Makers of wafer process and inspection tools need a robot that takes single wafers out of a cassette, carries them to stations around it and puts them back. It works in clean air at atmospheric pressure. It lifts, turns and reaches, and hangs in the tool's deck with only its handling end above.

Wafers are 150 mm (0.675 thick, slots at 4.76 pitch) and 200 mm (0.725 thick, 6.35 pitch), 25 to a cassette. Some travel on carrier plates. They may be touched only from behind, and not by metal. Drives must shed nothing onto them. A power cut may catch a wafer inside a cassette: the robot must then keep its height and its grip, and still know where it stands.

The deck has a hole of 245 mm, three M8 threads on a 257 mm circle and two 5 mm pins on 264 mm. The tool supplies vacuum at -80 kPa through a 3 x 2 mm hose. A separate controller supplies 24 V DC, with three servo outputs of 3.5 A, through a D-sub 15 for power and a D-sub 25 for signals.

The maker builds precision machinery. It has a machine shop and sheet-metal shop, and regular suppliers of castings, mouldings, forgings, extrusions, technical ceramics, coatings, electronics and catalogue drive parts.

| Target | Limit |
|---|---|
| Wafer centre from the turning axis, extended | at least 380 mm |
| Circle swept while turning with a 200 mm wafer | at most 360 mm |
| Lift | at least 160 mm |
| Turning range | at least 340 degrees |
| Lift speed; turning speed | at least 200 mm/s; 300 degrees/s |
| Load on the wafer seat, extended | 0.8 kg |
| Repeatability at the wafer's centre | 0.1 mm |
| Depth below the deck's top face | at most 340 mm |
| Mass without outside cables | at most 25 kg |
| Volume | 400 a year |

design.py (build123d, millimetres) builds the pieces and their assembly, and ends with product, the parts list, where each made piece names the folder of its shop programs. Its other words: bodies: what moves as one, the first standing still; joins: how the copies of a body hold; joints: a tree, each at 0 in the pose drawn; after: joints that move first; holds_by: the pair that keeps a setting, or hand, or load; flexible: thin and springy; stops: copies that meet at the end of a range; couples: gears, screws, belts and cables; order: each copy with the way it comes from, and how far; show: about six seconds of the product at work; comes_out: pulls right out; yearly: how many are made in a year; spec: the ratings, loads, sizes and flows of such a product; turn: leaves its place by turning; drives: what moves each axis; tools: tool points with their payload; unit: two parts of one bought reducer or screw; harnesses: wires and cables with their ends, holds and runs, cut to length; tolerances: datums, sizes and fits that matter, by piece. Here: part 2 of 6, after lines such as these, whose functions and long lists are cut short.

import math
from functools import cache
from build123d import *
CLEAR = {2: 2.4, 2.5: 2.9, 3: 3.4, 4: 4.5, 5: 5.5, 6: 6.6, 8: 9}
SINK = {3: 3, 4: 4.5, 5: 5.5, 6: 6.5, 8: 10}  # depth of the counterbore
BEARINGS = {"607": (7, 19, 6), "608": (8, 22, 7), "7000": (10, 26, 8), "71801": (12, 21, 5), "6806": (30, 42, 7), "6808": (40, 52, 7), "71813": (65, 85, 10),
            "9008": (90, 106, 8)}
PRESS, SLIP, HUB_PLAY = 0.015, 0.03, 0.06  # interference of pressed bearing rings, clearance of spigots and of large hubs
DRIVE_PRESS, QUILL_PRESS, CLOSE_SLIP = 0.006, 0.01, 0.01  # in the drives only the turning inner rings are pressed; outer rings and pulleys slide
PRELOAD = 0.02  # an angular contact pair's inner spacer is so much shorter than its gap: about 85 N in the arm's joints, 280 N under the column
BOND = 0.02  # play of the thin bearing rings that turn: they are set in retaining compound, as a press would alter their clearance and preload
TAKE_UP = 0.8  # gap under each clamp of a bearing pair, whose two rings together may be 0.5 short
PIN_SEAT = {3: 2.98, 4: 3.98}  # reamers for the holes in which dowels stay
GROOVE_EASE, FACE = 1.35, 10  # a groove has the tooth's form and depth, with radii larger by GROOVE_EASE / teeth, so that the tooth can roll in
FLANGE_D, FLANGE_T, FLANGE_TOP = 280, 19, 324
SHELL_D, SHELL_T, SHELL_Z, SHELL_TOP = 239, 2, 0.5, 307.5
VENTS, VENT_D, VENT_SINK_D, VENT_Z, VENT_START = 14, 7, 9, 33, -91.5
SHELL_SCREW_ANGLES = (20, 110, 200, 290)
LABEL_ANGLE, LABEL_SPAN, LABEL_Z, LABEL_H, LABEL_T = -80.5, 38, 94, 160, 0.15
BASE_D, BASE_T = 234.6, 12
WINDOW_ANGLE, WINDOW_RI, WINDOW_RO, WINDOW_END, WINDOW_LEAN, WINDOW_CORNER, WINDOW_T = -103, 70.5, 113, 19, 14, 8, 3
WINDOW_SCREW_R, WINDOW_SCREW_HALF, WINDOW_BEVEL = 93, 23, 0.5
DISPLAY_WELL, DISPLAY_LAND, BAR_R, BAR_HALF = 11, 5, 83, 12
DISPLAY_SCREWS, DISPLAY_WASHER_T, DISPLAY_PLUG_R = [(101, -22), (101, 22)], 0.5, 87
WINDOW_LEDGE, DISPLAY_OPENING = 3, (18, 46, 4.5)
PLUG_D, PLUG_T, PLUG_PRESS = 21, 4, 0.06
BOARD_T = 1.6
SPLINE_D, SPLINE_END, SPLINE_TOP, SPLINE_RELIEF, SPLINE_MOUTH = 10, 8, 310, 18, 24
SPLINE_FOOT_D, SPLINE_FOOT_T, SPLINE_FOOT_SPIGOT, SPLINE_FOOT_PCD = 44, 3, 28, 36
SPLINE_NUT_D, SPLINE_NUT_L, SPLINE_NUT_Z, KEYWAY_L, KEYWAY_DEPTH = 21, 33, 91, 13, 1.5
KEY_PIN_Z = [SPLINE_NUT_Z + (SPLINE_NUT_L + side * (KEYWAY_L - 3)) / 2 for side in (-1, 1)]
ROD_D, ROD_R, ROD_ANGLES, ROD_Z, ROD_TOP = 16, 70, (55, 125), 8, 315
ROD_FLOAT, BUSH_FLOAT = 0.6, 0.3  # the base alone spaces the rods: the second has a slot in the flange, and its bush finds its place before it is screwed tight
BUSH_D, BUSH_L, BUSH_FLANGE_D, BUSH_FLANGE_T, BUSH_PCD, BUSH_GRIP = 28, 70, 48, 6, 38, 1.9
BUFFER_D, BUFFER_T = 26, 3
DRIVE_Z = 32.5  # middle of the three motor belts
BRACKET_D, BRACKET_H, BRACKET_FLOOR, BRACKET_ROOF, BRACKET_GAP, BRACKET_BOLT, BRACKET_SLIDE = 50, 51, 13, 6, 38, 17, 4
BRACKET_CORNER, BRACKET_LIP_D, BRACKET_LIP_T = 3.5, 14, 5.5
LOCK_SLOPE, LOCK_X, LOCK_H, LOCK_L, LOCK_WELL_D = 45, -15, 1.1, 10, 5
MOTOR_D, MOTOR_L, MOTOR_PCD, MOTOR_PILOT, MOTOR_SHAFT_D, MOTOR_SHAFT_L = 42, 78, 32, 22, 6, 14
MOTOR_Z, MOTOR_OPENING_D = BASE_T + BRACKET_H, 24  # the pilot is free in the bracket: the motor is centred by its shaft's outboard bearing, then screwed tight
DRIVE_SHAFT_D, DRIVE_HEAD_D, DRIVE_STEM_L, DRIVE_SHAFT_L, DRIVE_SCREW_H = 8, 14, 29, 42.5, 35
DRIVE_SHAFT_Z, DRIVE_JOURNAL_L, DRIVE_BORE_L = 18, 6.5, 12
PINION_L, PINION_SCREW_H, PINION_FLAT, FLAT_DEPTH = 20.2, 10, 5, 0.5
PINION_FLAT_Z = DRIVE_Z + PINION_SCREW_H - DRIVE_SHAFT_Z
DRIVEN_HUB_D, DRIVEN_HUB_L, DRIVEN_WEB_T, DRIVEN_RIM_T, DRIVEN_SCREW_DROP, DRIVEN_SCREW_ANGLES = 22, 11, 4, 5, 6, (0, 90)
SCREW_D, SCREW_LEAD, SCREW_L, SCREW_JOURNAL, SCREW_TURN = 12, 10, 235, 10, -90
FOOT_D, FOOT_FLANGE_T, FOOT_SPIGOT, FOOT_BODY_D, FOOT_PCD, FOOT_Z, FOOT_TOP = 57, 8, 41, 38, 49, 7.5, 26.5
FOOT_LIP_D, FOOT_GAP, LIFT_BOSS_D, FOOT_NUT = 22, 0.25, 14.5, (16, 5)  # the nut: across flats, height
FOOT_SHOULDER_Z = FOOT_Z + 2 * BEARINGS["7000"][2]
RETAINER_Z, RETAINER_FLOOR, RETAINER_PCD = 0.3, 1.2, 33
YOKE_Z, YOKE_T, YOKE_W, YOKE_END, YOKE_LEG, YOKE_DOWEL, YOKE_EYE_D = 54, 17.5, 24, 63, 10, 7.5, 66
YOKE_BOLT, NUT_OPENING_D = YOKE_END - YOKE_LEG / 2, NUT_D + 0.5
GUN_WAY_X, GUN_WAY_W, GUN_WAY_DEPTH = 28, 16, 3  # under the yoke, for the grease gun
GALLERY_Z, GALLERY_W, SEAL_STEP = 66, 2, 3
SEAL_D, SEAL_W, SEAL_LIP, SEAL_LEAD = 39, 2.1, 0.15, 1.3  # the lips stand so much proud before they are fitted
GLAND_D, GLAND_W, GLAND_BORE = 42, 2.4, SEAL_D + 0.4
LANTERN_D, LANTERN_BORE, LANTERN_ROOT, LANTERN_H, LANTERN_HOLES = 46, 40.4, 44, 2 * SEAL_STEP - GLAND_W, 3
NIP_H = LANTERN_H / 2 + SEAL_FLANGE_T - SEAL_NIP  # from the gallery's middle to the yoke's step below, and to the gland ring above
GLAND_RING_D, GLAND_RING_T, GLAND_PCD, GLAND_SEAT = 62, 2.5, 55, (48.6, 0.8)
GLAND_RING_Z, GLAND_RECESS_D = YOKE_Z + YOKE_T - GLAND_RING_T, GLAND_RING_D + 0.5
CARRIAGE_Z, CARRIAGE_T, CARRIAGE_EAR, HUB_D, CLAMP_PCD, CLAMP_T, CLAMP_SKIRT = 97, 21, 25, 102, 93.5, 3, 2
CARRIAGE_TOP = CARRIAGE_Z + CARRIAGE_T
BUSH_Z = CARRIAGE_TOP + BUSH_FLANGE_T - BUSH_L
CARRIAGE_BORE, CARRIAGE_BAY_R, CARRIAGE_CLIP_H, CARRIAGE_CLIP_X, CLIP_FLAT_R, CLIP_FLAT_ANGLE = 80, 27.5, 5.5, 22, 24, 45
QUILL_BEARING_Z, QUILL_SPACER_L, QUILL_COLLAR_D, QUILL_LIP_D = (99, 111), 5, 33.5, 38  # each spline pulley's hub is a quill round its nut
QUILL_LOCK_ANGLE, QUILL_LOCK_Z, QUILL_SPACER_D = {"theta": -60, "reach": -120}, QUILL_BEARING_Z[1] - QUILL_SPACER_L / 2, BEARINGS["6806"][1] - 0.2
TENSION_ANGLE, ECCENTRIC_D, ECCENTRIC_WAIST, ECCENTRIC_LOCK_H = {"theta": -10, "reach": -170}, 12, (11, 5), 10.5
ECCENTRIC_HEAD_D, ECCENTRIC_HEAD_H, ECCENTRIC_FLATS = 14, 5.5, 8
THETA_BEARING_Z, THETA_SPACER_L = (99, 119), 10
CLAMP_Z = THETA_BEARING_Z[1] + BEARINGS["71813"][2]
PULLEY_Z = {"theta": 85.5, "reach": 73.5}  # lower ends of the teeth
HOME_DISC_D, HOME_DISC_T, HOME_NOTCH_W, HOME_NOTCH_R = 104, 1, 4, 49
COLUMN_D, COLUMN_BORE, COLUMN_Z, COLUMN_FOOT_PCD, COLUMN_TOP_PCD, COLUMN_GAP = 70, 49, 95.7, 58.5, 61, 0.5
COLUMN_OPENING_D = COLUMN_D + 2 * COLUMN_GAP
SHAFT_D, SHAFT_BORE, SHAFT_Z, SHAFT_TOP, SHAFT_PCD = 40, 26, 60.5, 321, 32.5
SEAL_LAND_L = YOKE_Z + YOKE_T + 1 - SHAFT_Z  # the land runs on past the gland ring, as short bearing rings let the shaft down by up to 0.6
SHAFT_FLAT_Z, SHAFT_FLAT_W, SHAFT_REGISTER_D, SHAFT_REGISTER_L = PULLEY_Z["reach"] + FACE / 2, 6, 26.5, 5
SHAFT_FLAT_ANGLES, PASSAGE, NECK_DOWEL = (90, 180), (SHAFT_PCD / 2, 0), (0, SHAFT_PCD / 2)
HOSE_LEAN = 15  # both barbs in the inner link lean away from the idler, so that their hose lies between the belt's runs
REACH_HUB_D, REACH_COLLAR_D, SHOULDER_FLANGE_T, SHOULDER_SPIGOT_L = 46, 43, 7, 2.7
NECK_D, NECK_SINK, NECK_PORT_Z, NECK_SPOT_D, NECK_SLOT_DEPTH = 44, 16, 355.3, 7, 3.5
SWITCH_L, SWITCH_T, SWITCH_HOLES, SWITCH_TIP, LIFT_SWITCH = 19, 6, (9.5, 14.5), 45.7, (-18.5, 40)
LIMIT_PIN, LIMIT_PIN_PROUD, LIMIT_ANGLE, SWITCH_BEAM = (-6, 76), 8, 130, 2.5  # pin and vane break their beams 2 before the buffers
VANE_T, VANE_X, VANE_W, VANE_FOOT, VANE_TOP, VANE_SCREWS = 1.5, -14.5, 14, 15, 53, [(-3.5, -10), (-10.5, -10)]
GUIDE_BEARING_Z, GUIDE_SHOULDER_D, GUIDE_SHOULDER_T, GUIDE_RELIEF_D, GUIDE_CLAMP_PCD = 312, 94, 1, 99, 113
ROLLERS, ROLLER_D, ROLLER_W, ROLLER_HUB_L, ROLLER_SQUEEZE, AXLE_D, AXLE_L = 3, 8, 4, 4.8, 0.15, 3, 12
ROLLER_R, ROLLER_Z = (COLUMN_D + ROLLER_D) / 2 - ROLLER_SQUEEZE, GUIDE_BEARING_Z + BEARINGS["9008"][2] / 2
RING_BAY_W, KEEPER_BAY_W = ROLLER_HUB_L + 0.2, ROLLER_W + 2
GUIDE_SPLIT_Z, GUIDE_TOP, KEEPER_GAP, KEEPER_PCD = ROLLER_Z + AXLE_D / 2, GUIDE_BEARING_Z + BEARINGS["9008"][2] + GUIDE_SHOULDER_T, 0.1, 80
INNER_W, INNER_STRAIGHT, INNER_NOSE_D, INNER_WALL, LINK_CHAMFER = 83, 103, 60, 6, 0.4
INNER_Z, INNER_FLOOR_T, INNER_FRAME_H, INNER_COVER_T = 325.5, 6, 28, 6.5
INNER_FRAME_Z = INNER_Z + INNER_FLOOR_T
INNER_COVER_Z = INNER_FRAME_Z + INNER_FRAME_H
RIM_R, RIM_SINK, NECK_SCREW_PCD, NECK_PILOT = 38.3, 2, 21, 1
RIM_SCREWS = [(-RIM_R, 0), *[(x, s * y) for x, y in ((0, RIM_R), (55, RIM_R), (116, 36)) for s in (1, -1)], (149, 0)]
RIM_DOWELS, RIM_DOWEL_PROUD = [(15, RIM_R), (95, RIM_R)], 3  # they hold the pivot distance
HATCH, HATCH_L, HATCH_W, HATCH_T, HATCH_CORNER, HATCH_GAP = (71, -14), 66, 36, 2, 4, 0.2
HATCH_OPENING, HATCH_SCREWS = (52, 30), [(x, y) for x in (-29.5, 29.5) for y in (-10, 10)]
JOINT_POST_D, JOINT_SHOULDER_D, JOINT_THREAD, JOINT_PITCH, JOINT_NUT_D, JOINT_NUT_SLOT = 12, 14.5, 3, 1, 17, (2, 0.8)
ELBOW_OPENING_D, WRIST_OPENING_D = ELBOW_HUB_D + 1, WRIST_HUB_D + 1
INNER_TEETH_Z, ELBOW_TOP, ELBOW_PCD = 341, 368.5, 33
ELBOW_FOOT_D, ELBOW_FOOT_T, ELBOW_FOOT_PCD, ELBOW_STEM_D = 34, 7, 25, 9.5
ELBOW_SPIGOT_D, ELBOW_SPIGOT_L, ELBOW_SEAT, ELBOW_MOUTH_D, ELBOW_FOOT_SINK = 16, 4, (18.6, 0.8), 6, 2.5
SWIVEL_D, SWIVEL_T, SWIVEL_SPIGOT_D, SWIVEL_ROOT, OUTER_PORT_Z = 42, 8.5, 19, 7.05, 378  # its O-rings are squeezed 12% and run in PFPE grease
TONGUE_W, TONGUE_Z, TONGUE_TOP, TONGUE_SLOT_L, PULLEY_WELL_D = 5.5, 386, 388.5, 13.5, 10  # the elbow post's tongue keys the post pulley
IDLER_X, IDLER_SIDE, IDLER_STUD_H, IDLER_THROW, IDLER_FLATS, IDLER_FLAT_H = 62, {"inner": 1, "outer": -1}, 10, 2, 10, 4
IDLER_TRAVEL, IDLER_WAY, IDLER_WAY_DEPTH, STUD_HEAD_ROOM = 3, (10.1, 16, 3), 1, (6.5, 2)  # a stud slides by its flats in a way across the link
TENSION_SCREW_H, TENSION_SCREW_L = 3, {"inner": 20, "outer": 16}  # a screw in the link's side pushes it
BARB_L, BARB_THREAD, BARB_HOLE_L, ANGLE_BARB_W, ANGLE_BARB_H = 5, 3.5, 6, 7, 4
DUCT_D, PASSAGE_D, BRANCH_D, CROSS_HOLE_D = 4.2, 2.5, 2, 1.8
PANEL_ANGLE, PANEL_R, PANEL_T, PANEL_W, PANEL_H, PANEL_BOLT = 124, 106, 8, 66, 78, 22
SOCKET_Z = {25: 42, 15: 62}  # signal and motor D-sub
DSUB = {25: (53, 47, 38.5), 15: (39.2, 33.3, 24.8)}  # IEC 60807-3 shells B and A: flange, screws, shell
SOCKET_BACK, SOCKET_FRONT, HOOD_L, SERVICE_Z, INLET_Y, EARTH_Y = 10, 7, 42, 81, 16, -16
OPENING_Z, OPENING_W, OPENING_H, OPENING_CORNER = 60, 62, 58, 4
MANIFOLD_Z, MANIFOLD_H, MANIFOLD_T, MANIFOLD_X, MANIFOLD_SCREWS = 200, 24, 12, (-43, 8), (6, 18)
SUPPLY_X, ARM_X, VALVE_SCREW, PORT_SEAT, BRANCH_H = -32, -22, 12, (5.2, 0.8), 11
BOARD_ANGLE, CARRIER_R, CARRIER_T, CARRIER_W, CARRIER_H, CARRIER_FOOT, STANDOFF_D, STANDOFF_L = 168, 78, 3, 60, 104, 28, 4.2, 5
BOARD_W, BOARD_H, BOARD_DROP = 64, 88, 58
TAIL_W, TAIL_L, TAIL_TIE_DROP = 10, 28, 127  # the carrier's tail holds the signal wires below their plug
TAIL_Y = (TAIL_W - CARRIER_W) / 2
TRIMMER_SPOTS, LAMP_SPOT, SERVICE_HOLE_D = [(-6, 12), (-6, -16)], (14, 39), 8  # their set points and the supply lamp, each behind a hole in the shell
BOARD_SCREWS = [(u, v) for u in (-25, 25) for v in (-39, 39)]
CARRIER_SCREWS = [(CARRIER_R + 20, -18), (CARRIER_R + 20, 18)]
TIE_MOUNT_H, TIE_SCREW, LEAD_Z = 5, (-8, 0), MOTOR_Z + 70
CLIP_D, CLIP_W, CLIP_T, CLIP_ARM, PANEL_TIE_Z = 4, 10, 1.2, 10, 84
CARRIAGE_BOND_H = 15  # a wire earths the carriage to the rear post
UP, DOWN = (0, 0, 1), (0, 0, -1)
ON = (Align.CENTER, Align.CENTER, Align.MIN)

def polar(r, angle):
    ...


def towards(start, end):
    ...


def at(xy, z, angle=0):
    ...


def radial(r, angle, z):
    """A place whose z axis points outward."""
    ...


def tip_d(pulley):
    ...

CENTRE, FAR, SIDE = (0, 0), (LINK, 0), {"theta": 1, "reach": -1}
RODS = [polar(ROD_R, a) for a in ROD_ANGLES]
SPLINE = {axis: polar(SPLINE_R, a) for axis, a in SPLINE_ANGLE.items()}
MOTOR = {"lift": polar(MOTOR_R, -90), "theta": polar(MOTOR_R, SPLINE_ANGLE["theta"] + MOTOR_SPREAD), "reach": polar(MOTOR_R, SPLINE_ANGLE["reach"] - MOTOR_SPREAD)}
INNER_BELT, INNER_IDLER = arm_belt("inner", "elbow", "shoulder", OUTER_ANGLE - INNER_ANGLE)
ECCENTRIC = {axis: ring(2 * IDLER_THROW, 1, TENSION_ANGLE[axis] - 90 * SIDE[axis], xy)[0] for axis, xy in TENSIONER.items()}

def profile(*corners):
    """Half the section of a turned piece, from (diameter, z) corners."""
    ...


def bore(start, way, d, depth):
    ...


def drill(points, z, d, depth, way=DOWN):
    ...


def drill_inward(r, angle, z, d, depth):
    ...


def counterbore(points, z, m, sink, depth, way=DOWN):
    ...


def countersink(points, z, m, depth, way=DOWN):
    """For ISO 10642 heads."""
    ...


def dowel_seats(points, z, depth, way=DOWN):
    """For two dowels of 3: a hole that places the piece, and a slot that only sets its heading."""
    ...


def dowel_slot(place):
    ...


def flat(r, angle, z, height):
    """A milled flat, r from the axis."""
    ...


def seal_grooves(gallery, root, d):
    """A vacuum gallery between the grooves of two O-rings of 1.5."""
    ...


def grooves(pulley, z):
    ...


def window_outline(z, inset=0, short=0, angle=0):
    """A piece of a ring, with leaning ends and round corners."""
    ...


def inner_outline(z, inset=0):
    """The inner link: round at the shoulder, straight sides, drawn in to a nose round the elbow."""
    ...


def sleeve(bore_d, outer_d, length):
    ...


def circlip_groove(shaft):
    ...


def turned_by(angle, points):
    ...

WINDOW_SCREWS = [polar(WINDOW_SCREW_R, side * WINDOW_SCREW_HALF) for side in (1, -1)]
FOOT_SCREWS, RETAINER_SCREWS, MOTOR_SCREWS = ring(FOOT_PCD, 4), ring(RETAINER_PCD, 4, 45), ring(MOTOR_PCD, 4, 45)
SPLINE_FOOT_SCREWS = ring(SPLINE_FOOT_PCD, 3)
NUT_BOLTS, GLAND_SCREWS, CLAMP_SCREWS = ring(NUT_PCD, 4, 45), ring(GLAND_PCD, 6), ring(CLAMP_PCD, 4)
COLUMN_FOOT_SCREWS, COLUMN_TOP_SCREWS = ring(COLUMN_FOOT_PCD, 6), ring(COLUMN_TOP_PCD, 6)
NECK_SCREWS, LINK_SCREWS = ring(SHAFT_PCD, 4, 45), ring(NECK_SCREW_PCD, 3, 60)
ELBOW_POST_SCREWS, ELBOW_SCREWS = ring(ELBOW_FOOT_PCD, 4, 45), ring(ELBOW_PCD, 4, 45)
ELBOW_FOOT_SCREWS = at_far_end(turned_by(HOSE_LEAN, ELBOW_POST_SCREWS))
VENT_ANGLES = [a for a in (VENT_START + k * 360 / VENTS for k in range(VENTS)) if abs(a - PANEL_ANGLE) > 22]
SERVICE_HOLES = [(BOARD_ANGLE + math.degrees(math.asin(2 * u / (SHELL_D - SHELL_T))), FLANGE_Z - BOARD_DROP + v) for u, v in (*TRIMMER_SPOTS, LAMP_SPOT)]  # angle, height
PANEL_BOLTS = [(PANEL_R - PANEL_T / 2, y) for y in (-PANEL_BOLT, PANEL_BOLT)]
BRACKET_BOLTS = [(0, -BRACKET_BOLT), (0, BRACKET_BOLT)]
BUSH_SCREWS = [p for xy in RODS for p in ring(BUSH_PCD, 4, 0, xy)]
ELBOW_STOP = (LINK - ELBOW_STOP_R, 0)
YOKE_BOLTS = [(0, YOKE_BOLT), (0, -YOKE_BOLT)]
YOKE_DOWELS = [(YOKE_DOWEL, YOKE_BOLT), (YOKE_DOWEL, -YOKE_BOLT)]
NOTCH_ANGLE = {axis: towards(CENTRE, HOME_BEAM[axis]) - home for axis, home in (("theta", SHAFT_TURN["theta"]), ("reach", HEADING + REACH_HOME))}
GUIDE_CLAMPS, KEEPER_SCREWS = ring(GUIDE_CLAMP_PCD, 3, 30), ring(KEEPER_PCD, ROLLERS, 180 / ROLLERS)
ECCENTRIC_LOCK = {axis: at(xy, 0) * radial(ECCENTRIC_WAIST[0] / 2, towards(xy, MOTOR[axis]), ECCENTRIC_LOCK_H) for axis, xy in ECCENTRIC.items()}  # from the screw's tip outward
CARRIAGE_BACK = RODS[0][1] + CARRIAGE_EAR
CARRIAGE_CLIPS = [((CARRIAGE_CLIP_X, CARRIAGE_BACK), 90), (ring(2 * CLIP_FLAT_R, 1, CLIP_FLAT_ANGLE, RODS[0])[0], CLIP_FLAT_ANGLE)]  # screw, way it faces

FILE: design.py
def make_shell():
    with BuildPart() as shell:
        add(sleeve(SHELL_D - 2 * SHELL_T, SHELL_D, SHELL_TOP - SHELL_Z))
        for angle in VENT_ANGLES:
            drill_inward(SHELL_D / 2 + 1, angle, VENT_Z - SHELL_Z, VENT_D, 5)
            add(Solid.make_cone(0, VENT_SINK_D, VENT_SINK_D, Plane(radial((SHELL_D - VENT_SINK_D) / 2, angle, VENT_Z - SHELL_Z))), mode=Mode.SUBTRACT)
        for angle in SHELL_SCREW_ANGLES:
            drill_inward(SHELL_D / 2 + 1, angle, BASE_T / 2 - SHELL_Z, CLEAR[3], 5)
        for angle, z in SERVICE_HOLES:
            drill_inward(SHELL_D / 2 + 1, angle, z - SHELL_Z, SERVICE_HOLE_D, 5)
        with BuildSketch(Plane(radial(PANEL_R, PANEL_ANGLE, OPENING_Z - SHELL_Z))):  # opening for the connections
            RectangleRounded(OPENING_H, OPENING_W, OPENING_CORNER)
        extrude(amount=20, mode=Mode.SUBTRACT)
    return shell.part


def make_warning_label():
    with BuildPart() as label:
        revolve(profile((SHELL_D, 0), (SHELL_D + 2 * LABEL_T, 0), (SHELL_D + 2 * LABEL_T, LABEL_H), (SHELL_D, LABEL_H)), Axis.Z, LABEL_SPAN)
    return label.part


def make_window():
    with BuildPart() as window:
        extrude(window_outline(0), WINDOW_T)
        chamfer(window.edges().group_by(Axis.Z)[-1], WINDOW_BEVEL)
        counterbore(WINDOW_SCREWS, WINDOW_T, 2, WINDOW_T / 2, WINDOW_T)
    return window.part


def make_display_board():
    with BuildPart() as board:
        extrude(window_outline(0, WINDOW_LEDGE + 0.5, DISPLAY_LAND), BOARD_T)
        drill(DISPLAY_SCREWS, BOARD_T, 2.7, BOARD_T)
    return board.part


def make_bearing_plug():
    with BuildPart() as plug:
        revolve(profile((0, 0), (PLUG_D - 1, 0), (PLUG_D + PLUG_PRESS, 1), (PLUG_D + PLUG_PRESS, PLUG_T), (0, PLUG_T)), Axis.Z)
    return plug.part


def make_connector_panel():
    with BuildPart() as panel:
        Box(PANEL_T, PANEL_W, PANEL_H, align=(Align.MAX, Align.CENTER, Align.MIN))
        drill([(x - PANEL_R, y) for x, y in PANEL_BOLTS], 0, 4, 12, UP)
        for pins, (_, screws, body) in DSUB.items():  # cut-outs for D-sub 25 and 15
            with BuildSketch(Plane.YZ):
                with Locations((0, SOCKET_Z[pins] - BASE_T)):
                    RectangleRounded(body + 3, 11, 2.5)
                    with GridLocations(screws, 0, 2, 1):
                        Circle(1.5)
            extrude(amount=-PANEL_T, mode=Mode.SUBTRACT)
        for y, m in ((INLET_Y, 5), (EARTH_Y, 4)):
            bore((0, y, SERVICE_Z - BASE_T), (-1, 0, 0), m, PANEL_T)
        bore((-PANEL_T / 2, PANEL_W / 2, PANEL_TIE_Z + TIE_SCREW[0] - BASE_T), (0, -1, 0), 3, 9)
    return panel.part


def make_vacuum_manifold():
    ports, middle = [(SUPPLY_X, 0), (ARM_X, 0)], (SUPPLY_X + ARM_X) / 2
    with BuildPart() as block:
        with Locations((sum(MANIFOLD_X) / 2, 0)):
            Box(MANIFOLD_X[1] - MANIFOLD_X[0], MANIFOLD_T, MANIFOLD_H, align=ON)
        drill(ports, MANIFOLD_H, PASSAGE_D, MANIFOLD_H)
        drill(ports, MANIFOLD_H, *PORT_SEAT)  # seats of O-rings 3 x 1
        drill(ports, 0, 5, BARB_HOLE_L, UP)
        bore((ARM_X, MANIFOLD_T / 2, BRANCH_H), (0, -1, 0), 5, BARB_HOLE_L)  # branches to the two sensors
        bore((MANIFOLD_X[0], 0, BRANCH_H), (1, 0, 0), 5, BARB_HOLE_L)
        bore((MANIFOLD_X[0], 0, BRANCH_H), (1, 0, 0), BRANCH_D, SUPPLY_X - MANIFOLD_X[0])
        drill([(middle + s * VALVE_SCREW, 0) for s in (1, -1)], MANIFOLD_H, 3, 8)
        for z in MANIFOLD_SCREWS:
            bore((0, -MANIFOLD_T / 2, z), (0, 1, 0), CLEAR[4], MANIFOLD_T)
    return block.part


def make_board_carrier():
    with BuildPart() as carrier:
        with BuildSketch(Plane.XZ) as side:
            Polygon((0, 0), (0, -CARRIER_H), (CARRIER_T, -CARRIER_H), (CARRIER_T, -CARRIER_T), (CARRIER_FOOT, -CARRIER_T), (CARRIER_FOOT, 0), align=None)
            fillet(side.vertices().sort_by_distance((0, 0, 0))[0], 2 * CARRIER_T)
            fillet(side.vertices().sort_by_distance((CARRIER_T, -CARRIER_T, 0))[0], CARRIER_T)
        extrude(amount=CARRIER_W / 2, both=True)
        with Locations((0, TAIL_Y, -CARRIER_H)):
            Box(CARRIER_T, TAIL_W, TAIL_L, align=(Align.MIN, Align.CENTER, Align.MAX))
        bore((0, TAIL_Y, -TAIL_TIE_DROP - TIE_SCREW[0]), (1, 0, 0), 3, CARRIER_T)
        drill([(x - CARRIER_R, y) for x, y in CARRIER_SCREWS], 0, CLEAR[4], CARRIER_T)
        for y, z in BOARD_SCREWS:
            bore((0, y, z - BOARD_DROP), (1, 0, 0), STANDOFF_D, CARRIER_T)  # for M3 clinch standoffs
    return carrier.part


def make_interface_board():
    with BuildPart() as board:
        with BuildSketch():
            RectangleRounded(BOARD_W, BOARD_H, 2)
        extrude(amount=BOARD_T)
        drill(BOARD_SCREWS, BOARD_T, 3.2, BOARD_T)
    return board.part


# ================================================================ drives
LOCK_AXIS = Pos(LOCK_X, 0, LOCK_H) * Rot(0, LOCK_SLOPE - 90, 0)  # from the lock screw's tip toward its socket


def make_motor_bracket():
    with BuildPart() as can:
        Cylinder(BRACKET_D / 2, BRACKET_H, align=ON)
        with Locations((0, 0, (BRACKET_FLOOR + BRACKET_H - BRACKET_ROOF) / 2)):
            window = Box(BRACKET_D + 2, BRACKET_GAP, BRACKET_H - BRACKET_FLOOR - BRACKET_ROOF, mode=Mode.PRIVATE)
        add(window.fillet(BRACKET_CORNER, window.edges().filter_by(Axis.X)), mode=Mode.SUBTRACT)
        drill([CENTRE], BRACKET_H, MOTOR_OPENING_D, BRACKET_ROOF)
        drill(MOTOR_SCREWS, BRACKET_H, CLEAR[3], BRACKET_H)  # through the floor as well, for the hexagon key
        drill([CENTRE], BRACKET_FLOOR, BEARINGS["607"][1], BRACKET_FLOOR - BRACKET_LIP_T)
        chamfer(can.edges().filter_by(GeomType.CIRCLE).filter_by_position(Axis.Z, BRACKET_FLOOR, BRACKET_FLOOR).sort_by_distance((0, 0, BRACKET_FLOOR))[0], 0.5)
        drill([CENTRE], 0, BRACKET_LIP_D, BRACKET_FLOOR, UP)
        drill(BRACKET_BOLTS, 0, 5, 10, UP)
        lock = Plane(LOCK_AXIS)
        bore(lock.origin - lock.z_dir * 5, lock.z_dir, 4, 25)
        bore(lock.origin + lock.z_dir * LOCK_L, lock.z_dir, LOCK_WELL_D, LOCK_L)
    return can.part


def make_drive_shaft():
    """It lengthens the motor's shaft to one floating bearing. Motor, shaft, pulley and bearing lift out as one, which frees the belt."""
    journal, stem = BEARINGS["607"][0] + DRIVE_PRESS, DRIVE_SHAFT_D - CLOSE_SLIP
    with BuildPart() as shaft:
        revolve(profile((0, 0), (journal - 1, 0), (journal, 0.5), (journal, DRIVE_JOURNAL_L), (stem, DRIVE_JOURNAL_L), (stem, DRIVE_STEM_L), (DRIVE_HEAD_D, DRIVE_STEM_L),
                        (DRIVE_HEAD_D, DRIVE_SHAFT_L), (0, DRIVE_SHAFT_L)), Axis.Z)
        drill([CENTRE], DRIVE_SHAFT_L, MOTOR_SHAFT_D, DRIVE_BORE_L)
        drill_inward(DRIVE_HEAD_D / 2, 0, DRIVE_SCREW_H, 4, 5)
        flat(DRIVE_SHAFT_D / 2 - FLAT_DEPTH, 0, PINION_FLAT_Z, PINION_FLAT)
    return shaft.part


def make_foot_housing():
    """The bearings go in from below. Above them it closes to a narrow gap round the pulley's boss, which keeps the belt's dust off their seals."""
    step, shoulder, top = (z - FOOT_Z for z in (BASE_T, FOOT_SHOULDER_Z, FOOT_TOP))
    spigot, bearing, neck, flange = FOOT_SPIGOT - SLIP, BEARINGS["7000"][1], LIFT_BOSS_D + 2 * FOOT_GAP, step + FOOT_FLANGE_T
    with BuildPart() as housing:
        revolve(profile((bearing + 0.6, 0), (spigot - 1, 0), (spigot, 0.5), (spigot, step), (FOOT_D, step), (FOOT_D, flange), (FOOT_BODY_D, flange), (FOOT_BODY_D, top),
                        (neck, top), (neck, shoulder + 0.6), (FOOT_LIP_D, shoulder + 0.6), (FOOT_LIP_D, shoulder), (bearing, shoulder), (bearing, 0.3)), Axis.Z)
        drill(FOOT_SCREWS, flange, CLEAR[4], FOOT_FLANGE_T)
        drill(RETAINER_SCREWS, 0, 3, 11, UP)
    return housing.part


def make_foot_retainer():
    """A cup over the lock nut: it shuts the housing below, and its nose clamps the outer rings."""
    rim, nose, top = FOOT_SPIGOT - 0.2, BEARINGS["7000"][1] - 0.4, FOOT_Z - RETAINER_Z
    with BuildPart() as retainer:
        revolve(profile((0, 0), (rim, 0), (rim, top - TAKE_UP), (nose, top - TAKE_UP), (nose, top), (FOOT_LIP_D, top), (FOOT_LIP_D, RETAINER_FLOOR), (0, RETAINER_FLOOR)), Axis.Z)
        countersink(RETAINER_SCREWS, 0, 3, top, UP)
    return retainer.part


def make_spline_foot():
    """Taken off from below, it leaves a gap through which a belt passes round the spline shaft's end."""
    spigot, seat, floor = SPLINE_FOOT_SPIGOT - SLIP, BEARINGS["608"][1] - PRESS, BASE_T - BEARINGS["608"][2]
    with BuildPart() as foot:
        revolve(profile((SPLINE_RELIEF, 0), (SPLINE_FOOT_D, 0), (SPLINE_FOOT_D, SPLINE_FOOT_T), (spigot, SPLINE_FOOT_T), (spigot, BASE_T - 0.5), (spigot - 1, BASE_T),
                        (seat + 0.6, BASE_T), (seat, BASE_T - 0.3), (seat, floor), (SPLINE_RELIEF, floor)), Axis.Z)
        countersink(SPLINE_FOOT_SCREWS, 0, 3, SPLINE_FOOT_T, UP)
    return foot.part


def make_lift_pulley():
    boss = FOOT_SHOULDER_Z - (DRIVE_Z - FACE / 2)
    with BuildPart() as pulley:
        revolve(profile((SCREW_JOURNAL, boss), (LIFT_BOSS_D, boss), (LIFT_BOSS_D, 0), (tip_d("lift"), 0), (tip_d("lift"), FACE), (SCREW_JOURNAL, FACE)), Axis.Z)
        extrude(grooves("lift", 0), FACE, mode=Mode.SUBTRACT)
        drill_inward(tip_d("lift") / 2, 0, FACE / 2, 4, tip_d("lift") / 2)
        drill_inward(tip_d("lift") / 2, 0, FACE / 2, CLEAR[4], 7)
    return pulley.part


def make_driven_pulley():
    rim = tip_d("driven")
    dish = rim - 2 * DRIVEN_RIM_T
    with BuildPart() as pulley:
        revolve(profile((SPLINE_D, -DRIVEN_HUB_L), (DRIVEN_HUB_D, -DRIVEN_HUB_L), (DRIVEN_HUB_D, 0), (rim, 0), (rim, FACE), (dish, FACE), (dish, DRIVEN_WEB_T),
                        (SPLINE_D, DRIVEN_WEB_T)), Axis.Z)
        extrude(grooves("driven", 0), FACE, mode=Mode.SUBTRACT)
        for angle in DRIVEN_SCREW_ANGLES:
            drill_inward(DRIVEN_HUB_D / 2, angle, -DRIVEN_SCREW_DROP, 4, 8)
    return pulley.part


def spline_pulley(axis):
    """Its hub runs in two bearings and holds the spline nut, by two pins in the nut's keyway."""
    floor, collar, clip = (z - PULLEY_Z[axis] for z in (SPLINE_NUT_Z, QUILL_BEARING_Z[0], CARRIAGE_TOP))
    top, rim, journal = floor + SPLINE_NUT_L, tip_d("spline"), BEARINGS["6806"][0] + QUILL_PRESS
    with BuildPart() as pulley:
        revolve(profile((SPLINE_RELIEF, 0), (rim, 0), (rim, FACE), (QUILL_COLLAR_D, FACE), (QUILL_COLLAR_D, collar), (journal, collar), (journal, top - 0.5),
                        (journal - 1, top), (SPLINE_NUT_D + 1, top), (SPLINE_NUT_D, top - 0.5), (SPLINE_NUT_D, floor), (SPLINE_RELIEF, floor)), Axis.Z)
        extrude(grooves("spline", 0), FACE, mode=Mode.SUBTRACT)
        add(circlip_groove(BEARINGS["6806"][0]).moved(Pos(0, 0, clip)), mode=Mode.SUBTRACT)
        for z in KEY_PIN_Z:
            drill_inward(journal / 2, 0, z - PULLEY_Z[axis], PIN_SEAT[3], 6)
    return pulley.part


def make_theta_spline_pulley():
    return spline_pulley("theta")


def make_reach_spline_pulley():
    return spline_pulley("reach")


def make_stop_sleeve():
    return sleeve(ROD_D + 0.2, BUFFER_D, BUSH_Z - BUFFER_T - BASE_T)


def make_lift_vane():
    half = VANE_T / 2
    with BuildPart() as vane:
        with BuildSketch(Plane.YZ) as side:
            Polygon((-VANE_FOOT, 0), (half, 0), (half, VANE_TOP - BASE_T), (-half, VANE_TOP - BASE_T), (-half, VANE_T), (-VANE_FOOT, VANE_T), align=None)
            fillet(side.vertices().sort_by_distance((half, 0, 0))[0], 2 * VANE_T)
            fillet(side.vertices().sort_by_distance((-half, VANE_T, 0))[0], VANE_T)
        extrude(amount=-VANE_W)
        drill(VANE_SCREWS, VANE_T, CLEAR[3], VANE_T)
    return vane.part


# ================================================================ carriage and column
def make_carriage():
    hub, stations = CLAMP_Z - CLAMP_SKIRT - TAKE_UP - CARRIAGE_Z, [SPLINE["reach"], SPLINE["theta"], *RODS]
    with BuildPart() as carriage:
        with BuildSketch():
            Polygon(*stations, align=None)
            offset(amount=CARRIAGE_EAR)
            with Locations(MOTOR["theta"], MOTOR["reach"]):
                Circle(CARRIAGE_BAY_R, mode=Mode.SUBTRACT)
            with Locations(at(CARRIAGE_CLIPS[1][0], 0, CLIP_FLAT_ANGLE)):  # seat of the cable loop's clip
                Rectangle(5, CARRIAGE_EAR, align=(Align.MIN, Align.CENTER), mode=Mode.SUBTRACT)
        extrude(amount=CARRIAGE_T)
        Cylinder(HUB_D / 2, hub, align=ON)
        drill(stations, CARRIAGE_T, BUSH_FLANGE_D + 1, hub, UP)
        drill([CENTRE], hub, BEARINGS["71813"][1], hub - (THETA_BEARING_Z[0] - CARRIAGE_Z))
        drill([CENTRE], hub, CARRIAGE_BORE, hub)
        drill(CLAMP_SCREWS, hub, 3, 9)
        drill(RODS[:1], hub, BUSH_D, hub)
        drill(RODS[1:], hub, BUSH_D + BUSH_FLOAT, hub)
        drill(SPLINE.values(), CARRIAGE_T, BEARINGS["6806"][1], CARRIAGE_TOP - QUILL_BEARING_Z[0])
        drill(SPLINE.values(), CARRIAGE_T, QUILL_LIP_D, CARRIAGE_T)
        for axis, angle in QUILL_LOCK_ANGLE.items():  # a screw on the outer spacer keeps each quill in its seat
            bore((*SPLINE[axis], QUILL_LOCK_Z - CARRIAGE_Z), (*polar(1, angle), 0), 3, CARRIAGE_EAR + 1)
        drill(ECCENTRIC.values(), CARRIAGE_T, ECCENTRIC_D, CARRIAGE_T)
        for lock in map(Plane, ECCENTRIC_LOCK.values()):
            bore(lock.origin, lock.z_dir, 4, 8)
        drill([LIMIT_PIN], CARRIAGE_T, 2, 8.5)
        drill(BUSH_SCREWS, CARRIAGE_T, 4, 11)
        counterbore(YOKE_BOLTS, CARRIAGE_T, 5, SINK[5], CARRIAGE_T)
        drill(YOKE_DOWELS, 0, PIN_SEAT[3], 8, UP)
        for xy, angle in CARRIAGE_CLIPS:
            bore((*xy, CARRIAGE_CLIP_H), (*polar(-1, angle), 0), 4, 7.5)
        bore((0, CARRIAGE_BACK, CARRIAGE_BOND_H), (0, -1, 0), 4, 10)
    return carriage.part


def make_nut_yoke():
    height, port, step = CARRIAGE_Z - YOKE_Z, GALLERY_Z - YOKE_Z, YOKE_EYE_D / 2 + 2
    with BuildPart() as yoke:
        with BuildSketch() as plan:
            Rectangle(YOKE_W, 2 * YOKE_END)
            Circle(YOKE_EYE_D / 2)
            fillet([v for v in plan.vertices() if abs(abs(v.X) - YOKE_W / 2) < 0.01 and abs(v.Y) < YOKE_EYE_D / 2], 9)
        extrude(amount=YOKE_T)
        with Locations(*YOKE_BOLTS):
            Box(YOKE_W, YOKE_LEG, height, align=ON)
        floor = SHAFT_Z - YOKE_Z - 1
        drill([CENTRE], 0, NUT_OPENING_D, floor, UP)
        drill([CENTRE], floor, GLAND_BORE, YOKE_T - floor, UP)
        recess = GLAND_RING_Z - YOKE_Z  # the gland widens upward in steps: lower seal, lantern ring, O-ring 46 x 1, gland ring
        for d, z in ((GLAND_D, port - LANTERN_H / 2 - GLAND_W), (LANTERN_D, port - NIP_H), (GLAND_SEAT[0], recess - GLAND_SEAT[1]), (GLAND_RECESS_D, recess)):
            drill([CENTRE], z, d, YOKE_T - z, UP)
        drill(GLAND_SCREWS, recess, 2.5, 7.5)
        drill(NUT_BOLTS, 0, 4, floor, UP)
        with BuildSketch():
            SlotCenterPoint((GUN_WAY_X + GUN_WAY_W, 0), (GUN_WAY_X, 0), GUN_WAY_W)
        extrude(amount=GUN_WAY_DEPTH, mode=Mode.SUBTRACT)
        drill_inward(YOKE_END, 90, port, DUCT_D, YOKE_END - step)
        add(Solid.make_cone(DUCT_D / 2, 0, 0.3 * DUCT_D, Plane(origin=(0, step, port), z_dir=(0, -1, 0))), mode=Mode.SUBTRACT)  # the drill's point
        drill_inward(YOKE_END, 90, port, PASSAGE_D, YOKE_END - SEAL_D / 2)
        drill_inward(YOKE_END, 90, port, 5, BARB_HOLE_L)
        drill(YOKE_BOLTS, height, 5, 12)
        dowel_seats(YOKE_DOWELS, height, 6)
        for axis, side in (("theta", 1), ("reach", -1)):
            for x in SWITCH_HOLES:
                bore((side * YOKE_W / 2, SWITCH_TIP + x, PULLEY_Z[axis] - HOME_DISC_T / 2 - YOKE_Z), (-side, 0, 0), 2, 5.5)
        drill([(LIFT_SWITCH[0] + x, LIFT_SWITCH[1]) for x in SWITCH_HOLES], 0, 2, 5.5, UP)
    return yoke.part


def make_lantern_ring():
    """It stands between the two shaft seals, and leads the vacuum from the yoke's passage to the shaft."""
    with BuildPart() as lantern:
        add(sleeve(LANTERN_BORE, LANTERN_D - 0.1, LANTERN_H))
        with Locations((0, 0, (LANTERN_H - GALLERY_W) / 2)):
            add(sleeve(LANTERN_ROOT, LANTERN_D, GALLERY_W), mode=Mode.SUBTRACT)
        for k in range(LANTERN_HOLES):
            drill_inward(LANTERN_D / 2, k * 360 / LANTERN_HOLES, LANTERN_H / 2, CROSS_HOLE_D, 4)
    return lantern.part


def make_gland_ring():
    """It houses the upper seal; screwed down on the yoke, its spigot nips the flanges of both."""
    spigot, foot, roof = LANTERN_D - HUB_PLAY, GALLERY_Z + NIP_H - GLAND_RING_Z, GALLERY_Z + LANTERN_H / 2 + GLAND_W - GLAND_RING_Z
    with BuildPart() as gland:
        revolve(profile((GLAND_D + 0.5, foot), (spigot, foot), (spigot, 0), (GLAND_RING_D, 0), (GLAND_RING_D, GLAND_RING_T), (GLAND_BORE, GLAND_RING_T), (GLAND_BORE, roof),
                        (GLAND_D, roof), (GLAND_D, foot + 0.5)), Axis.Z)
        countersink(GLAND_SCREWS, GLAND_RING_T, 2.5, GLAND_RING_T)
    return gland.part


def make_bearing_clamp():
    """It bears on the outer ring alone; a skirt round that ring keeps it from dishing."""
    skirt = BEARINGS["71813"][1] + 0.2
    with BuildPart() as clamp:
        revolve(profile((skirt, -CLAMP_SKIRT), (HUB_D, -CLAMP_SKIRT), (HUB_D, CLAMP_T), (CARRIAGE_BORE, CLAMP_T), (CARRIAGE_BORE, 0), (skirt, 0)), Axis.Z)
        countersink(CLAMP_SCREWS, CLAMP_T, 3, CLAMP_T + CLAMP_SKIRT)
    return clamp.part


def make_outer_spacer():
    return sleeve(CARRIAGE_BORE, BEARINGS["71813"][1] - 0.2, THETA_SPACER_L)


def make_inner_spacer():
    return sleeve(BEARINGS["71813"][0] + 0.2, COLUMN_D, THETA_SPACER_L - PRELOAD)


def make_outer_quill_spacer():
    return sleeve(QUILL_LIP_D, QUILL_SPACER_D, QUILL_SPACER_L)


def make_inner_quill_spacer():
    return sleeve(BEARINGS["6806"][0] + 0.2, QUILL_COLLAR_D, QUILL_SPACER_L)

def eccentric(axis):
    """It carries an idler off centre: turned in the carriage, it tensions the belt. The lock screw bears on its waist."""
    length, body, (waist, width) = CARRIAGE_TOP - PULLEY_Z[axis] - FACE, ECCENTRIC_D - SLIP, ECCENTRIC_WAIST
    with BuildPart() as shaft:
        revolve(profile((0, -length), (body - 0.6, -length), (body, 0.3 - length), (body, 0), (ECCENTRIC_HEAD_D, 0), (ECCENTRIC_HEAD_D, ECCENTRIC_HEAD_H),
                        (0, ECCENTRIC_HEAD_H)), Axis.Z)
        with Locations((0, 0, ECCENTRIC_LOCK_H - CARRIAGE_T - width / 2)):
            add(sleeve(waist, ECCENTRIC_D, width), mode=Mode.SUBTRACT)
        drill([(IDLER_THROW, 0)], -length, 4, 9, UP)
        for angle in (90, 270):
            flat(ECCENTRIC_FLATS / 2, angle, ECCENTRIC_HEAD_H - IDLER_FLAT_H / 2, IDLER_FLAT_H)
    return shaft.part


def make_theta_eccentric():
    return eccentric("theta")


def make_reach_eccentric():
    return eccentric("reach")


def make_column():
    """The theta shaft."""
    length, shoulder, journal = FLANGE_TOP - COLUMN_Z, CLAMP_Z - COLUMN_Z, BEARINGS["71813"][0]
    _, seat, width = BEARINGS["6808"]
    upper, nose, spigot = SHAFT_TOP - width - COLUMN_Z, THETA_BEARING_Z[0] - COLUMN_Z, journal - HUB_PLAY
    with BuildPart() as column:
        revolve(profile((seat + BOND, 0), (spigot - 1, 0), (spigot, 0.5), (spigot, nose), (journal, nose + 0.5), (journal, shoulder), (COLUMN_D, shoulder),
                        (COLUMN_D, length), (seat, length), (seat, upper), (COLUMN_BORE, upper), (COLUMN_BORE, width), (seat + BOND, width)), Axis.Z)
        drill(COLUMN_FOOT_SCREWS, 0, 3, 7, UP)
        drill(COLUMN_TOP_SCREWS, length, 3, 8)
    return column.part


def make_reach_shaft(land=SEAL_D):
    """Its foot is ground and hard-chromed for the lips of the vacuum seals, and tapered so that they slip on."""
    length, gallery, foot = SHAFT_TOP - SHAFT_Z, GALLERY_Z - SHAFT_Z, SEAL_LAND_L
    hub, seat, slim = COLUMN_Z - SHAFT_Z, SHAFT_D - HUB_PLAY, SHAFT_D - 0.4
    journal, waist = SHAFT_D - BOND, hub + BEARINGS["6808"][2] + 1
    with BuildPart() as shaft:
        revolve(profile((SHAFT_BORE, 0), (SEAL_D - 0.8, 0), (land, SEAL_LEAD), (land, foot), (seat, foot + 1), (seat, hub), (journal, hub + 0.5), (journal, waist),
                        (slim, waist + 1), (slim, length - 10), (journal, length - 9), (journal, length - 0.5), (SHAFT_D - 1, length), (SHAFT_BORE, length)), Axis.Z)
        drill([CENTRE], length, SHAFT_REGISTER_D, SHAFT_REGISTER_L)
        drill(turned_by(-HOSE_LEAN, [PASSAGE]), length, PASSAGE_D, length - gallery + 1)
        drill_inward(SHAFT_D / 2, -HOSE_LEAN, gallery, CROSS_HOLE_D, (SHAFT_D - SHAFT_PCD) / 2)
        drill(NECK_SCREWS, length, 3, 8)
        for angle in SHAFT_FLAT_ANGLES:
            flat(SHAFT_D / 2 - FLAT_DEPTH, angle, SHAFT_FLAT_Z - SHAFT_Z, SHAFT_FLAT_W)
    return shaft.part


def home_notch(axis):
    """Light passes both discs in the home pose, in which the absolute encoders' zeros are set and checked: theta in the middle of its sweep, reach at REACH_HOME."""
    with BuildSketch() as notch:
        SlotCenterPoint(polar(HOME_DISC_D / 2, NOTCH_ANGLE[axis]), polar(HOME_NOTCH_R, NOTCH_ANGLE[axis]), HOME_NOTCH_W)
    return notch.sketch


def make_theta_pulley():
    collar, rim, journal = THETA_BEARING_Z[0] + PRELOAD - PULLEY_Z["theta"], tip_d("shaft"), BEARINGS["71813"][0]
    floor = COLUMN_Z - TAKE_UP - PULLEY_Z["theta"]
    with BuildPart() as pulley:
        revolve(profile((COLUMN_BORE, -HOME_DISC_T), (HOME_DISC_D, -HOME_DISC_T), (HOME_DISC_D, 0), (rim, 0), (rim, FACE), (COLUMN_D, FACE), (COLUMN_D, collar),
                        (journal, collar), (journal, floor), (COLUMN_BORE, floor)), Axis.Z)
        extrude(grooves("shaft", 0), FACE, mode=Mode.SUBTRACT)
        extrude(home_notch("theta"), -HOME_DISC_T, mode=Mode.SUBTRACT)
        counterbore(COLUMN_FOOT_SCREWS, -HOME_DISC_T, 3, HOME_DISC_T + SINK[3], FACE + HOME_DISC_T, UP)
    return pulley.part


def make_reach_pulley():
    collar, rim = COLUMN_Z - PULLEY_Z["reach"], tip_d("shaft")
    with BuildPart() as pulley:
        revolve(profile((SHAFT_D, -HOME_DISC_T), (HOME_DISC_D, -HOME_DISC_T), (HOME_DISC_D, 0), (rim, 0), (rim, FACE), (REACH_HUB_D, FACE), (REACH_HUB_D, collar - 1),
                        (REACH_COLLAR_D, collar - 1), (REACH_COLLAR_D, collar), (SHAFT_D, collar)), Axis.Z)
        extrude(grooves("shaft", 0), FACE, mode=Mode.SUBTRACT)
        extrude(home_notch("reach"), -HOME_DISC_T, mode=Mode.SUBTRACT)
        for angle in SHAFT_FLAT_ANGLES:
            drill_inward(rim / 2, angle, FACE / 2, 4, 28)
            drill_inward(rim / 2, angle, FACE / 2, CLEAR[4], 16)
    return pulley.part


def make_shoulder_pulley():
    teeth, spigot, rim = INNER_TEETH_Z - FLANGE_TOP, BEARINGS["6808"][1] - SLIP, tip_d("shoulder")
    opening, foot = NECK_D + 2 * COLUMN_GAP, -SHOULDER_SPIGOT_L
    with BuildPart() as pulley:
        revolve(profile((opening, foot), (spigot - 1, foot), (spigot, foot + 0.5), (spigot, 0), (COLUMN_D, 0), (COLUMN_D, SHOULDER_FLANGE_T), (rim + 2, SHOULDER_FLANGE_T),
                        (rim + 2, teeth), (rim, teeth), (rim, teeth + FACE), (opening, teeth + FACE)), Axis.Z)
        extrude(grooves("shoulder", teeth), FACE, mode=Mode.SUBTRACT)
        counterbore(COLUMN_TOP_SCREWS, SHOULDER_FLANGE_T, 3, SINK[3], SHOULDER_FLANGE_T)
    return pulley.part


def make_shaft_neck():
    height, port, spigot = INNER_COVER_Z + NECK_PILOT - SHAFT_TOP, NECK_PORT_Z - SHAFT_TOP, SHAFT_REGISTER_D - SLIP
    with BuildPart() as neck:
        revolve(profile((0, -4), (spigot - 1, -4), (spigot, -3.5), (spigot, 0), (NECK_D - 1, 0), (NECK_D - SLIP, 0.5), (NECK_D - SLIP, height - 0.3),
                        (NECK_D - 0.6, height), (0, height)), Axis.Z)
        counterbore(turned_by(HOSE_LEAN, NECK_SCREWS), height, 3, NECK_SINK, height)
        drill(turned_by(HOSE_LEAN, LINK_SCREWS), height, 3, 10)
        drill(turned_by(HOSE_LEAN, [NECK_DOWEL]), height, PIN_SEAT[3], 6)
        drill([PASSAGE], 0, CLEAR[3], port, UP)
        drill([PASSAGE], 0, *PORT_SEAT, UP)  # seat of an O-ring 3 x 1
        drill_inward(NECK_D / 2, 0, port, 3, 7)
        drill_inward(NECK_D / 2, 0, port, NECK_SPOT_D, FLAT_DEPTH)
    return neck.part


# ================================================================ column guide
def roller_bays(width):
    with BuildSketch() as bays:
        with PolarLocations(ROLLER_R - 2, ROLLERS):
            RectangleRounded(ROLLER_D + 5, width, 1.6)
    return bays.sketch


def axle_seats():
    with BuildSketch() as seats:
        with PolarLocations(ROLLER_R, ROLLERS):
            SlotCenterToCenter(AXLE_L, AXLE_D, rotation=90)
    return seats.sketch


def make_roller_ring():
    """It turns with the column, which rises between its rollers."""
    opening, journal, shoulder = COLUMN_OPENING_D, BEARINGS["9008"][0], GUIDE_BEARING_Z - GUIDE_SPLIT_Z
    foot = shoulder - GUIDE_SHOULDER_T
    with BuildPart() as guide:
        revolve(profile((opening, foot), (GUIDE_SHOULDER_D, foot), (GUIDE_SHOULDER_D, shoulder), (journal, shoulder), (journal, -0.3), (journal - 0.6, 0), (opening, 0)), Axis.Z)
        extrude(roller_bays(RING_BAY_W), foot, mode=Mode.SUBTRACT)
        extrude(axle_seats(), -AXLE_D, mode=Mode.SUBTRACT)
        drill(KEEPER_SCREWS, 0, 3, -foot)
    return guide.part


def make_roller_keeper():
    """It shuts the axles in, and clamps the bearing's inner ring against the roller ring."""
    opening, journal, top = COLUMN_OPENING_D, BEARINGS["9008"][0] - 0.2, GUIDE_TOP - GUIDE_SPLIT_Z - KEEPER_GAP
    shoulder = top - GUIDE_SHOULDER_T
    with BuildPart() as keeper:
        revolve(profile((opening, 0), (journal, 0), (journal, shoulder), (GUIDE_SHOULDER_D, shoulder), (GUIDE_SHOULDER_D, top), (opening, top)), Axis.Z)
        extrude(roller_bays(KEEPER_BAY_W), top, mode=Mode.SUBTRACT)
        countersink(KEEPER_SCREWS, top, 3, top)
    return keeper.part


# ================================================================ arm
def idler_slot(idler, z, width):
    with BuildSketch(Plane(at(idler, z))) as slot:
        SlotCenterToCenter(IDLER_TRAVEL, width, rotation=90)
    return slot.sketch


def rounded(centre, z, length, width, corner):
    with BuildSketch(Plane(at(centre, z))) as face:
        RectangleRounded(length, width, corner)
    return face.sketch


def idler_way(idler, floor):
    """The way in a link's floor for the idler's stud, and the slot for the screw that clamps it."""
    extrude(rounded(idler, floor, *IDLER_WAY), -IDLER_WAY_DEPTH, mode=Mode.SUBTRACT)
    extrude(idler_slot(idler, 0, CLEAR[3]), floor, mode=Mode.SUBTRACT)


def make_inner_link_floor():
    with BuildPart() as floor:
        extrude(inner_outline(0), INNER_FLOOR_T)
        chamfer(floor.edges().filter_by(Plane.XY), LINK_CHAMFER)
        drill([CENTRE], INNER_FLOOR_T, COLUMN_OPENING_D, INNER_FLOOR_T)
        counterbore(RIM_SCREWS, 0, 2, RIM_SINK, INNER_FLOOR_T, UP)
        dowel_seats(RIM_DOWELS, INNER_FLOOR_T, RIM_DOWEL_PROUD + 1)
        drill([FAR], INNER_FLOOR_T, ELBOW_SPIGOT_D, ELBOW_SPIGOT_L + 0.5)
        drill([FAR], INNER_FLOOR_T, *ELBOW_SEAT)  # seat of an O-ring 16 x 1, which shuts the elbow post's passage
        drill(ELBOW_FOOT_SCREWS, INNER_FLOOR_T, 3, INNER_FLOOR_T)
        # the idler's way and the hatch
        idler_way(INNER_IDLER, INNER_FLOOR_T)
        extrude(idler_slot(INNER_IDLER, 0, STUD_HEAD_ROOM[0]), STUD_HEAD_ROOM[1], mode=Mode.SUBTRACT)
        extrude(rounded(HATCH, 0, HATCH_L, HATCH_W, HATCH_CORNER), HATCH_T, mode=Mode.SUBTRACT)
        extrude(rounded(HATCH, 0, *HATCH_OPENING, HATCH_CORNER), INNER_FLOOR_T, mode=Mode.SUBTRACT)
        drill([(HATCH[0] + x, HATCH[1] + y) for x, y in HATCH_SCREWS], INNER_FLOOR_T, 2, INNER_FLOOR_T)
    return floor.part


def make_inner_link_hatch():  # with the arm raised, it opens the belt and the hose from below
    with BuildPart() as hatch:
        extrude(rounded(CENTRE, 0, HATCH_L - 2 * HATCH_GAP, HATCH_W - 2 * HATCH_GAP, HATCH_CORNER - HATCH_GAP), HATCH_T)
        countersink(HATCH_SCREWS, 0, 2, HATCH_T, UP)
    return hatch.part


def make_inner_link():
    with BuildPart() as link:
        extrude(inner_outline(0), INNER_FRAME_H)
        chamfer(link.edges().filter_by(Plane.XY), LINK_CHAMFER)
        extrude(inner_outline(0, INNER_WALL), INNER_FRAME_H, mode=Mode.SUBTRACT)
        for z, way in ((0, UP), (INNER_FRAME_H, DOWN)):
            drill(RIM_SCREWS, z, 2, 7.5, way)
        drill(RIM_DOWELS, INNER_FRAME_H, PIN_SEAT[3], INNER_FRAME_H)
        bore((*INNER_IDLER, TENSION_SCREW_H), (0, IDLER_SIDE["inner"], 0), 3, INNER_W / 2)
    return link.part


def make_inner_link_cover():
    with BuildPart() as cover:
        extrude(inner_outline(0), INNER_COVER_T)
        chamfer(cover.edges().filter_by(Plane.XY), LINK_CHAMFER)
        counterbore(RIM_SCREWS, INNER_COVER_T, 2, RIM_SINK, INNER_COVER_T)
        counterbore(LINK_SCREWS, INNER_COVER_T, 3, SINK[3], INNER_COVER_T)
        drill([CENTRE], 0, NECK_D, NECK_PILOT, UP)
        dowel_seats(RIM_DOWELS, 0, RIM_DOWEL_PROUD + 1, UP)
        extrude(dowel_slot(at(NECK_DOWEL, NECK_PILOT, towards(CENTRE, NECK_DOWEL))), NECK_SLOT_DEPTH, mode=Mode.SUBTRACT)  # keys the link to the shaft
        drill([FAR], INNER_COVER_T, ELBOW_OPENING_D, INNER_COVER_T)
        drill([ELBOW_STOP], INNER_COVER_T, PIN_SEAT[3], INNER_COVER_T)
    return cover.part


def make_elbow_post():
    seat, nut, top, port = (z - INNER_FRAME_Z for z in (INNER_TEETH_Z, ELBOW_TOP + JOINT_THREAD, TONGUE_TOP, OUTER_PORT_Z))
    spigot, foot = ELBOW_SPIGOT_D - SLIP, -ELBOW_SPIGOT_L
    with BuildPart() as post:
        revolve(profile((0, foot), (spigot - 1, foot), (spigot, foot + 0.5), (spigot, 0), (ELBOW_FOOT_D, 0), (ELBOW_FOOT_D, ELBOW_FOOT_T), (JOINT_SHOULDER_D, ELBOW_FOOT_T),
                        (JOINT_SHOULDER_D, seat), (JOINT_POST_D, seat), (JOINT_POST_D, nut), (ELBOW_STEM_D, nut), (ELBOW_STEM_D, top - 0.5),
                        (ELBOW_STEM_D - 1, top), (0, top)), Axis.Z)
        seal_grooves(port, SWIVEL_ROOT, ELBOW_STEM_D)
        counterbore(ELBOW_POST_SCREWS, ELBOW_FOOT_T, 3, ELBOW_FOOT_SINK, ELBOW_FOOT_T)
        for angle in (90, 270):
            flat((TONGUE_W - SLIP) / 2, angle, top, 2 * (TONGUE_TOP - TONGUE_Z))
        drill([CENTRE], top, 3, 7)
        drill([CENTRE], foot, DUCT_D, port + 1 - foot, UP)
        drill([CENTRE], foot, ELBOW_MOUTH_D, ELBOW_FOOT_T - foot, UP)
        drill_inward(ELBOW_FOOT_D / 2, 180, ELBOW_FOOT_T / 2, PASSAGE_D, ELBOW_FOOT_D / 2)
        drill_inward(ELBOW_FOOT_D / 2, 180, ELBOW_FOOT_T / 2, 3, 6)
        flat(ELBOW_FOOT_D / 2 - FLAT_DEPTH, 180, ELBOW_FOOT_T / 2, ELBOW_FOOT_T)
        drill_inward(ELBOW_STEM_D / 2, 180, port, CROSS_HOLE_D, ELBOW_STEM_D / 2)
    return post.part
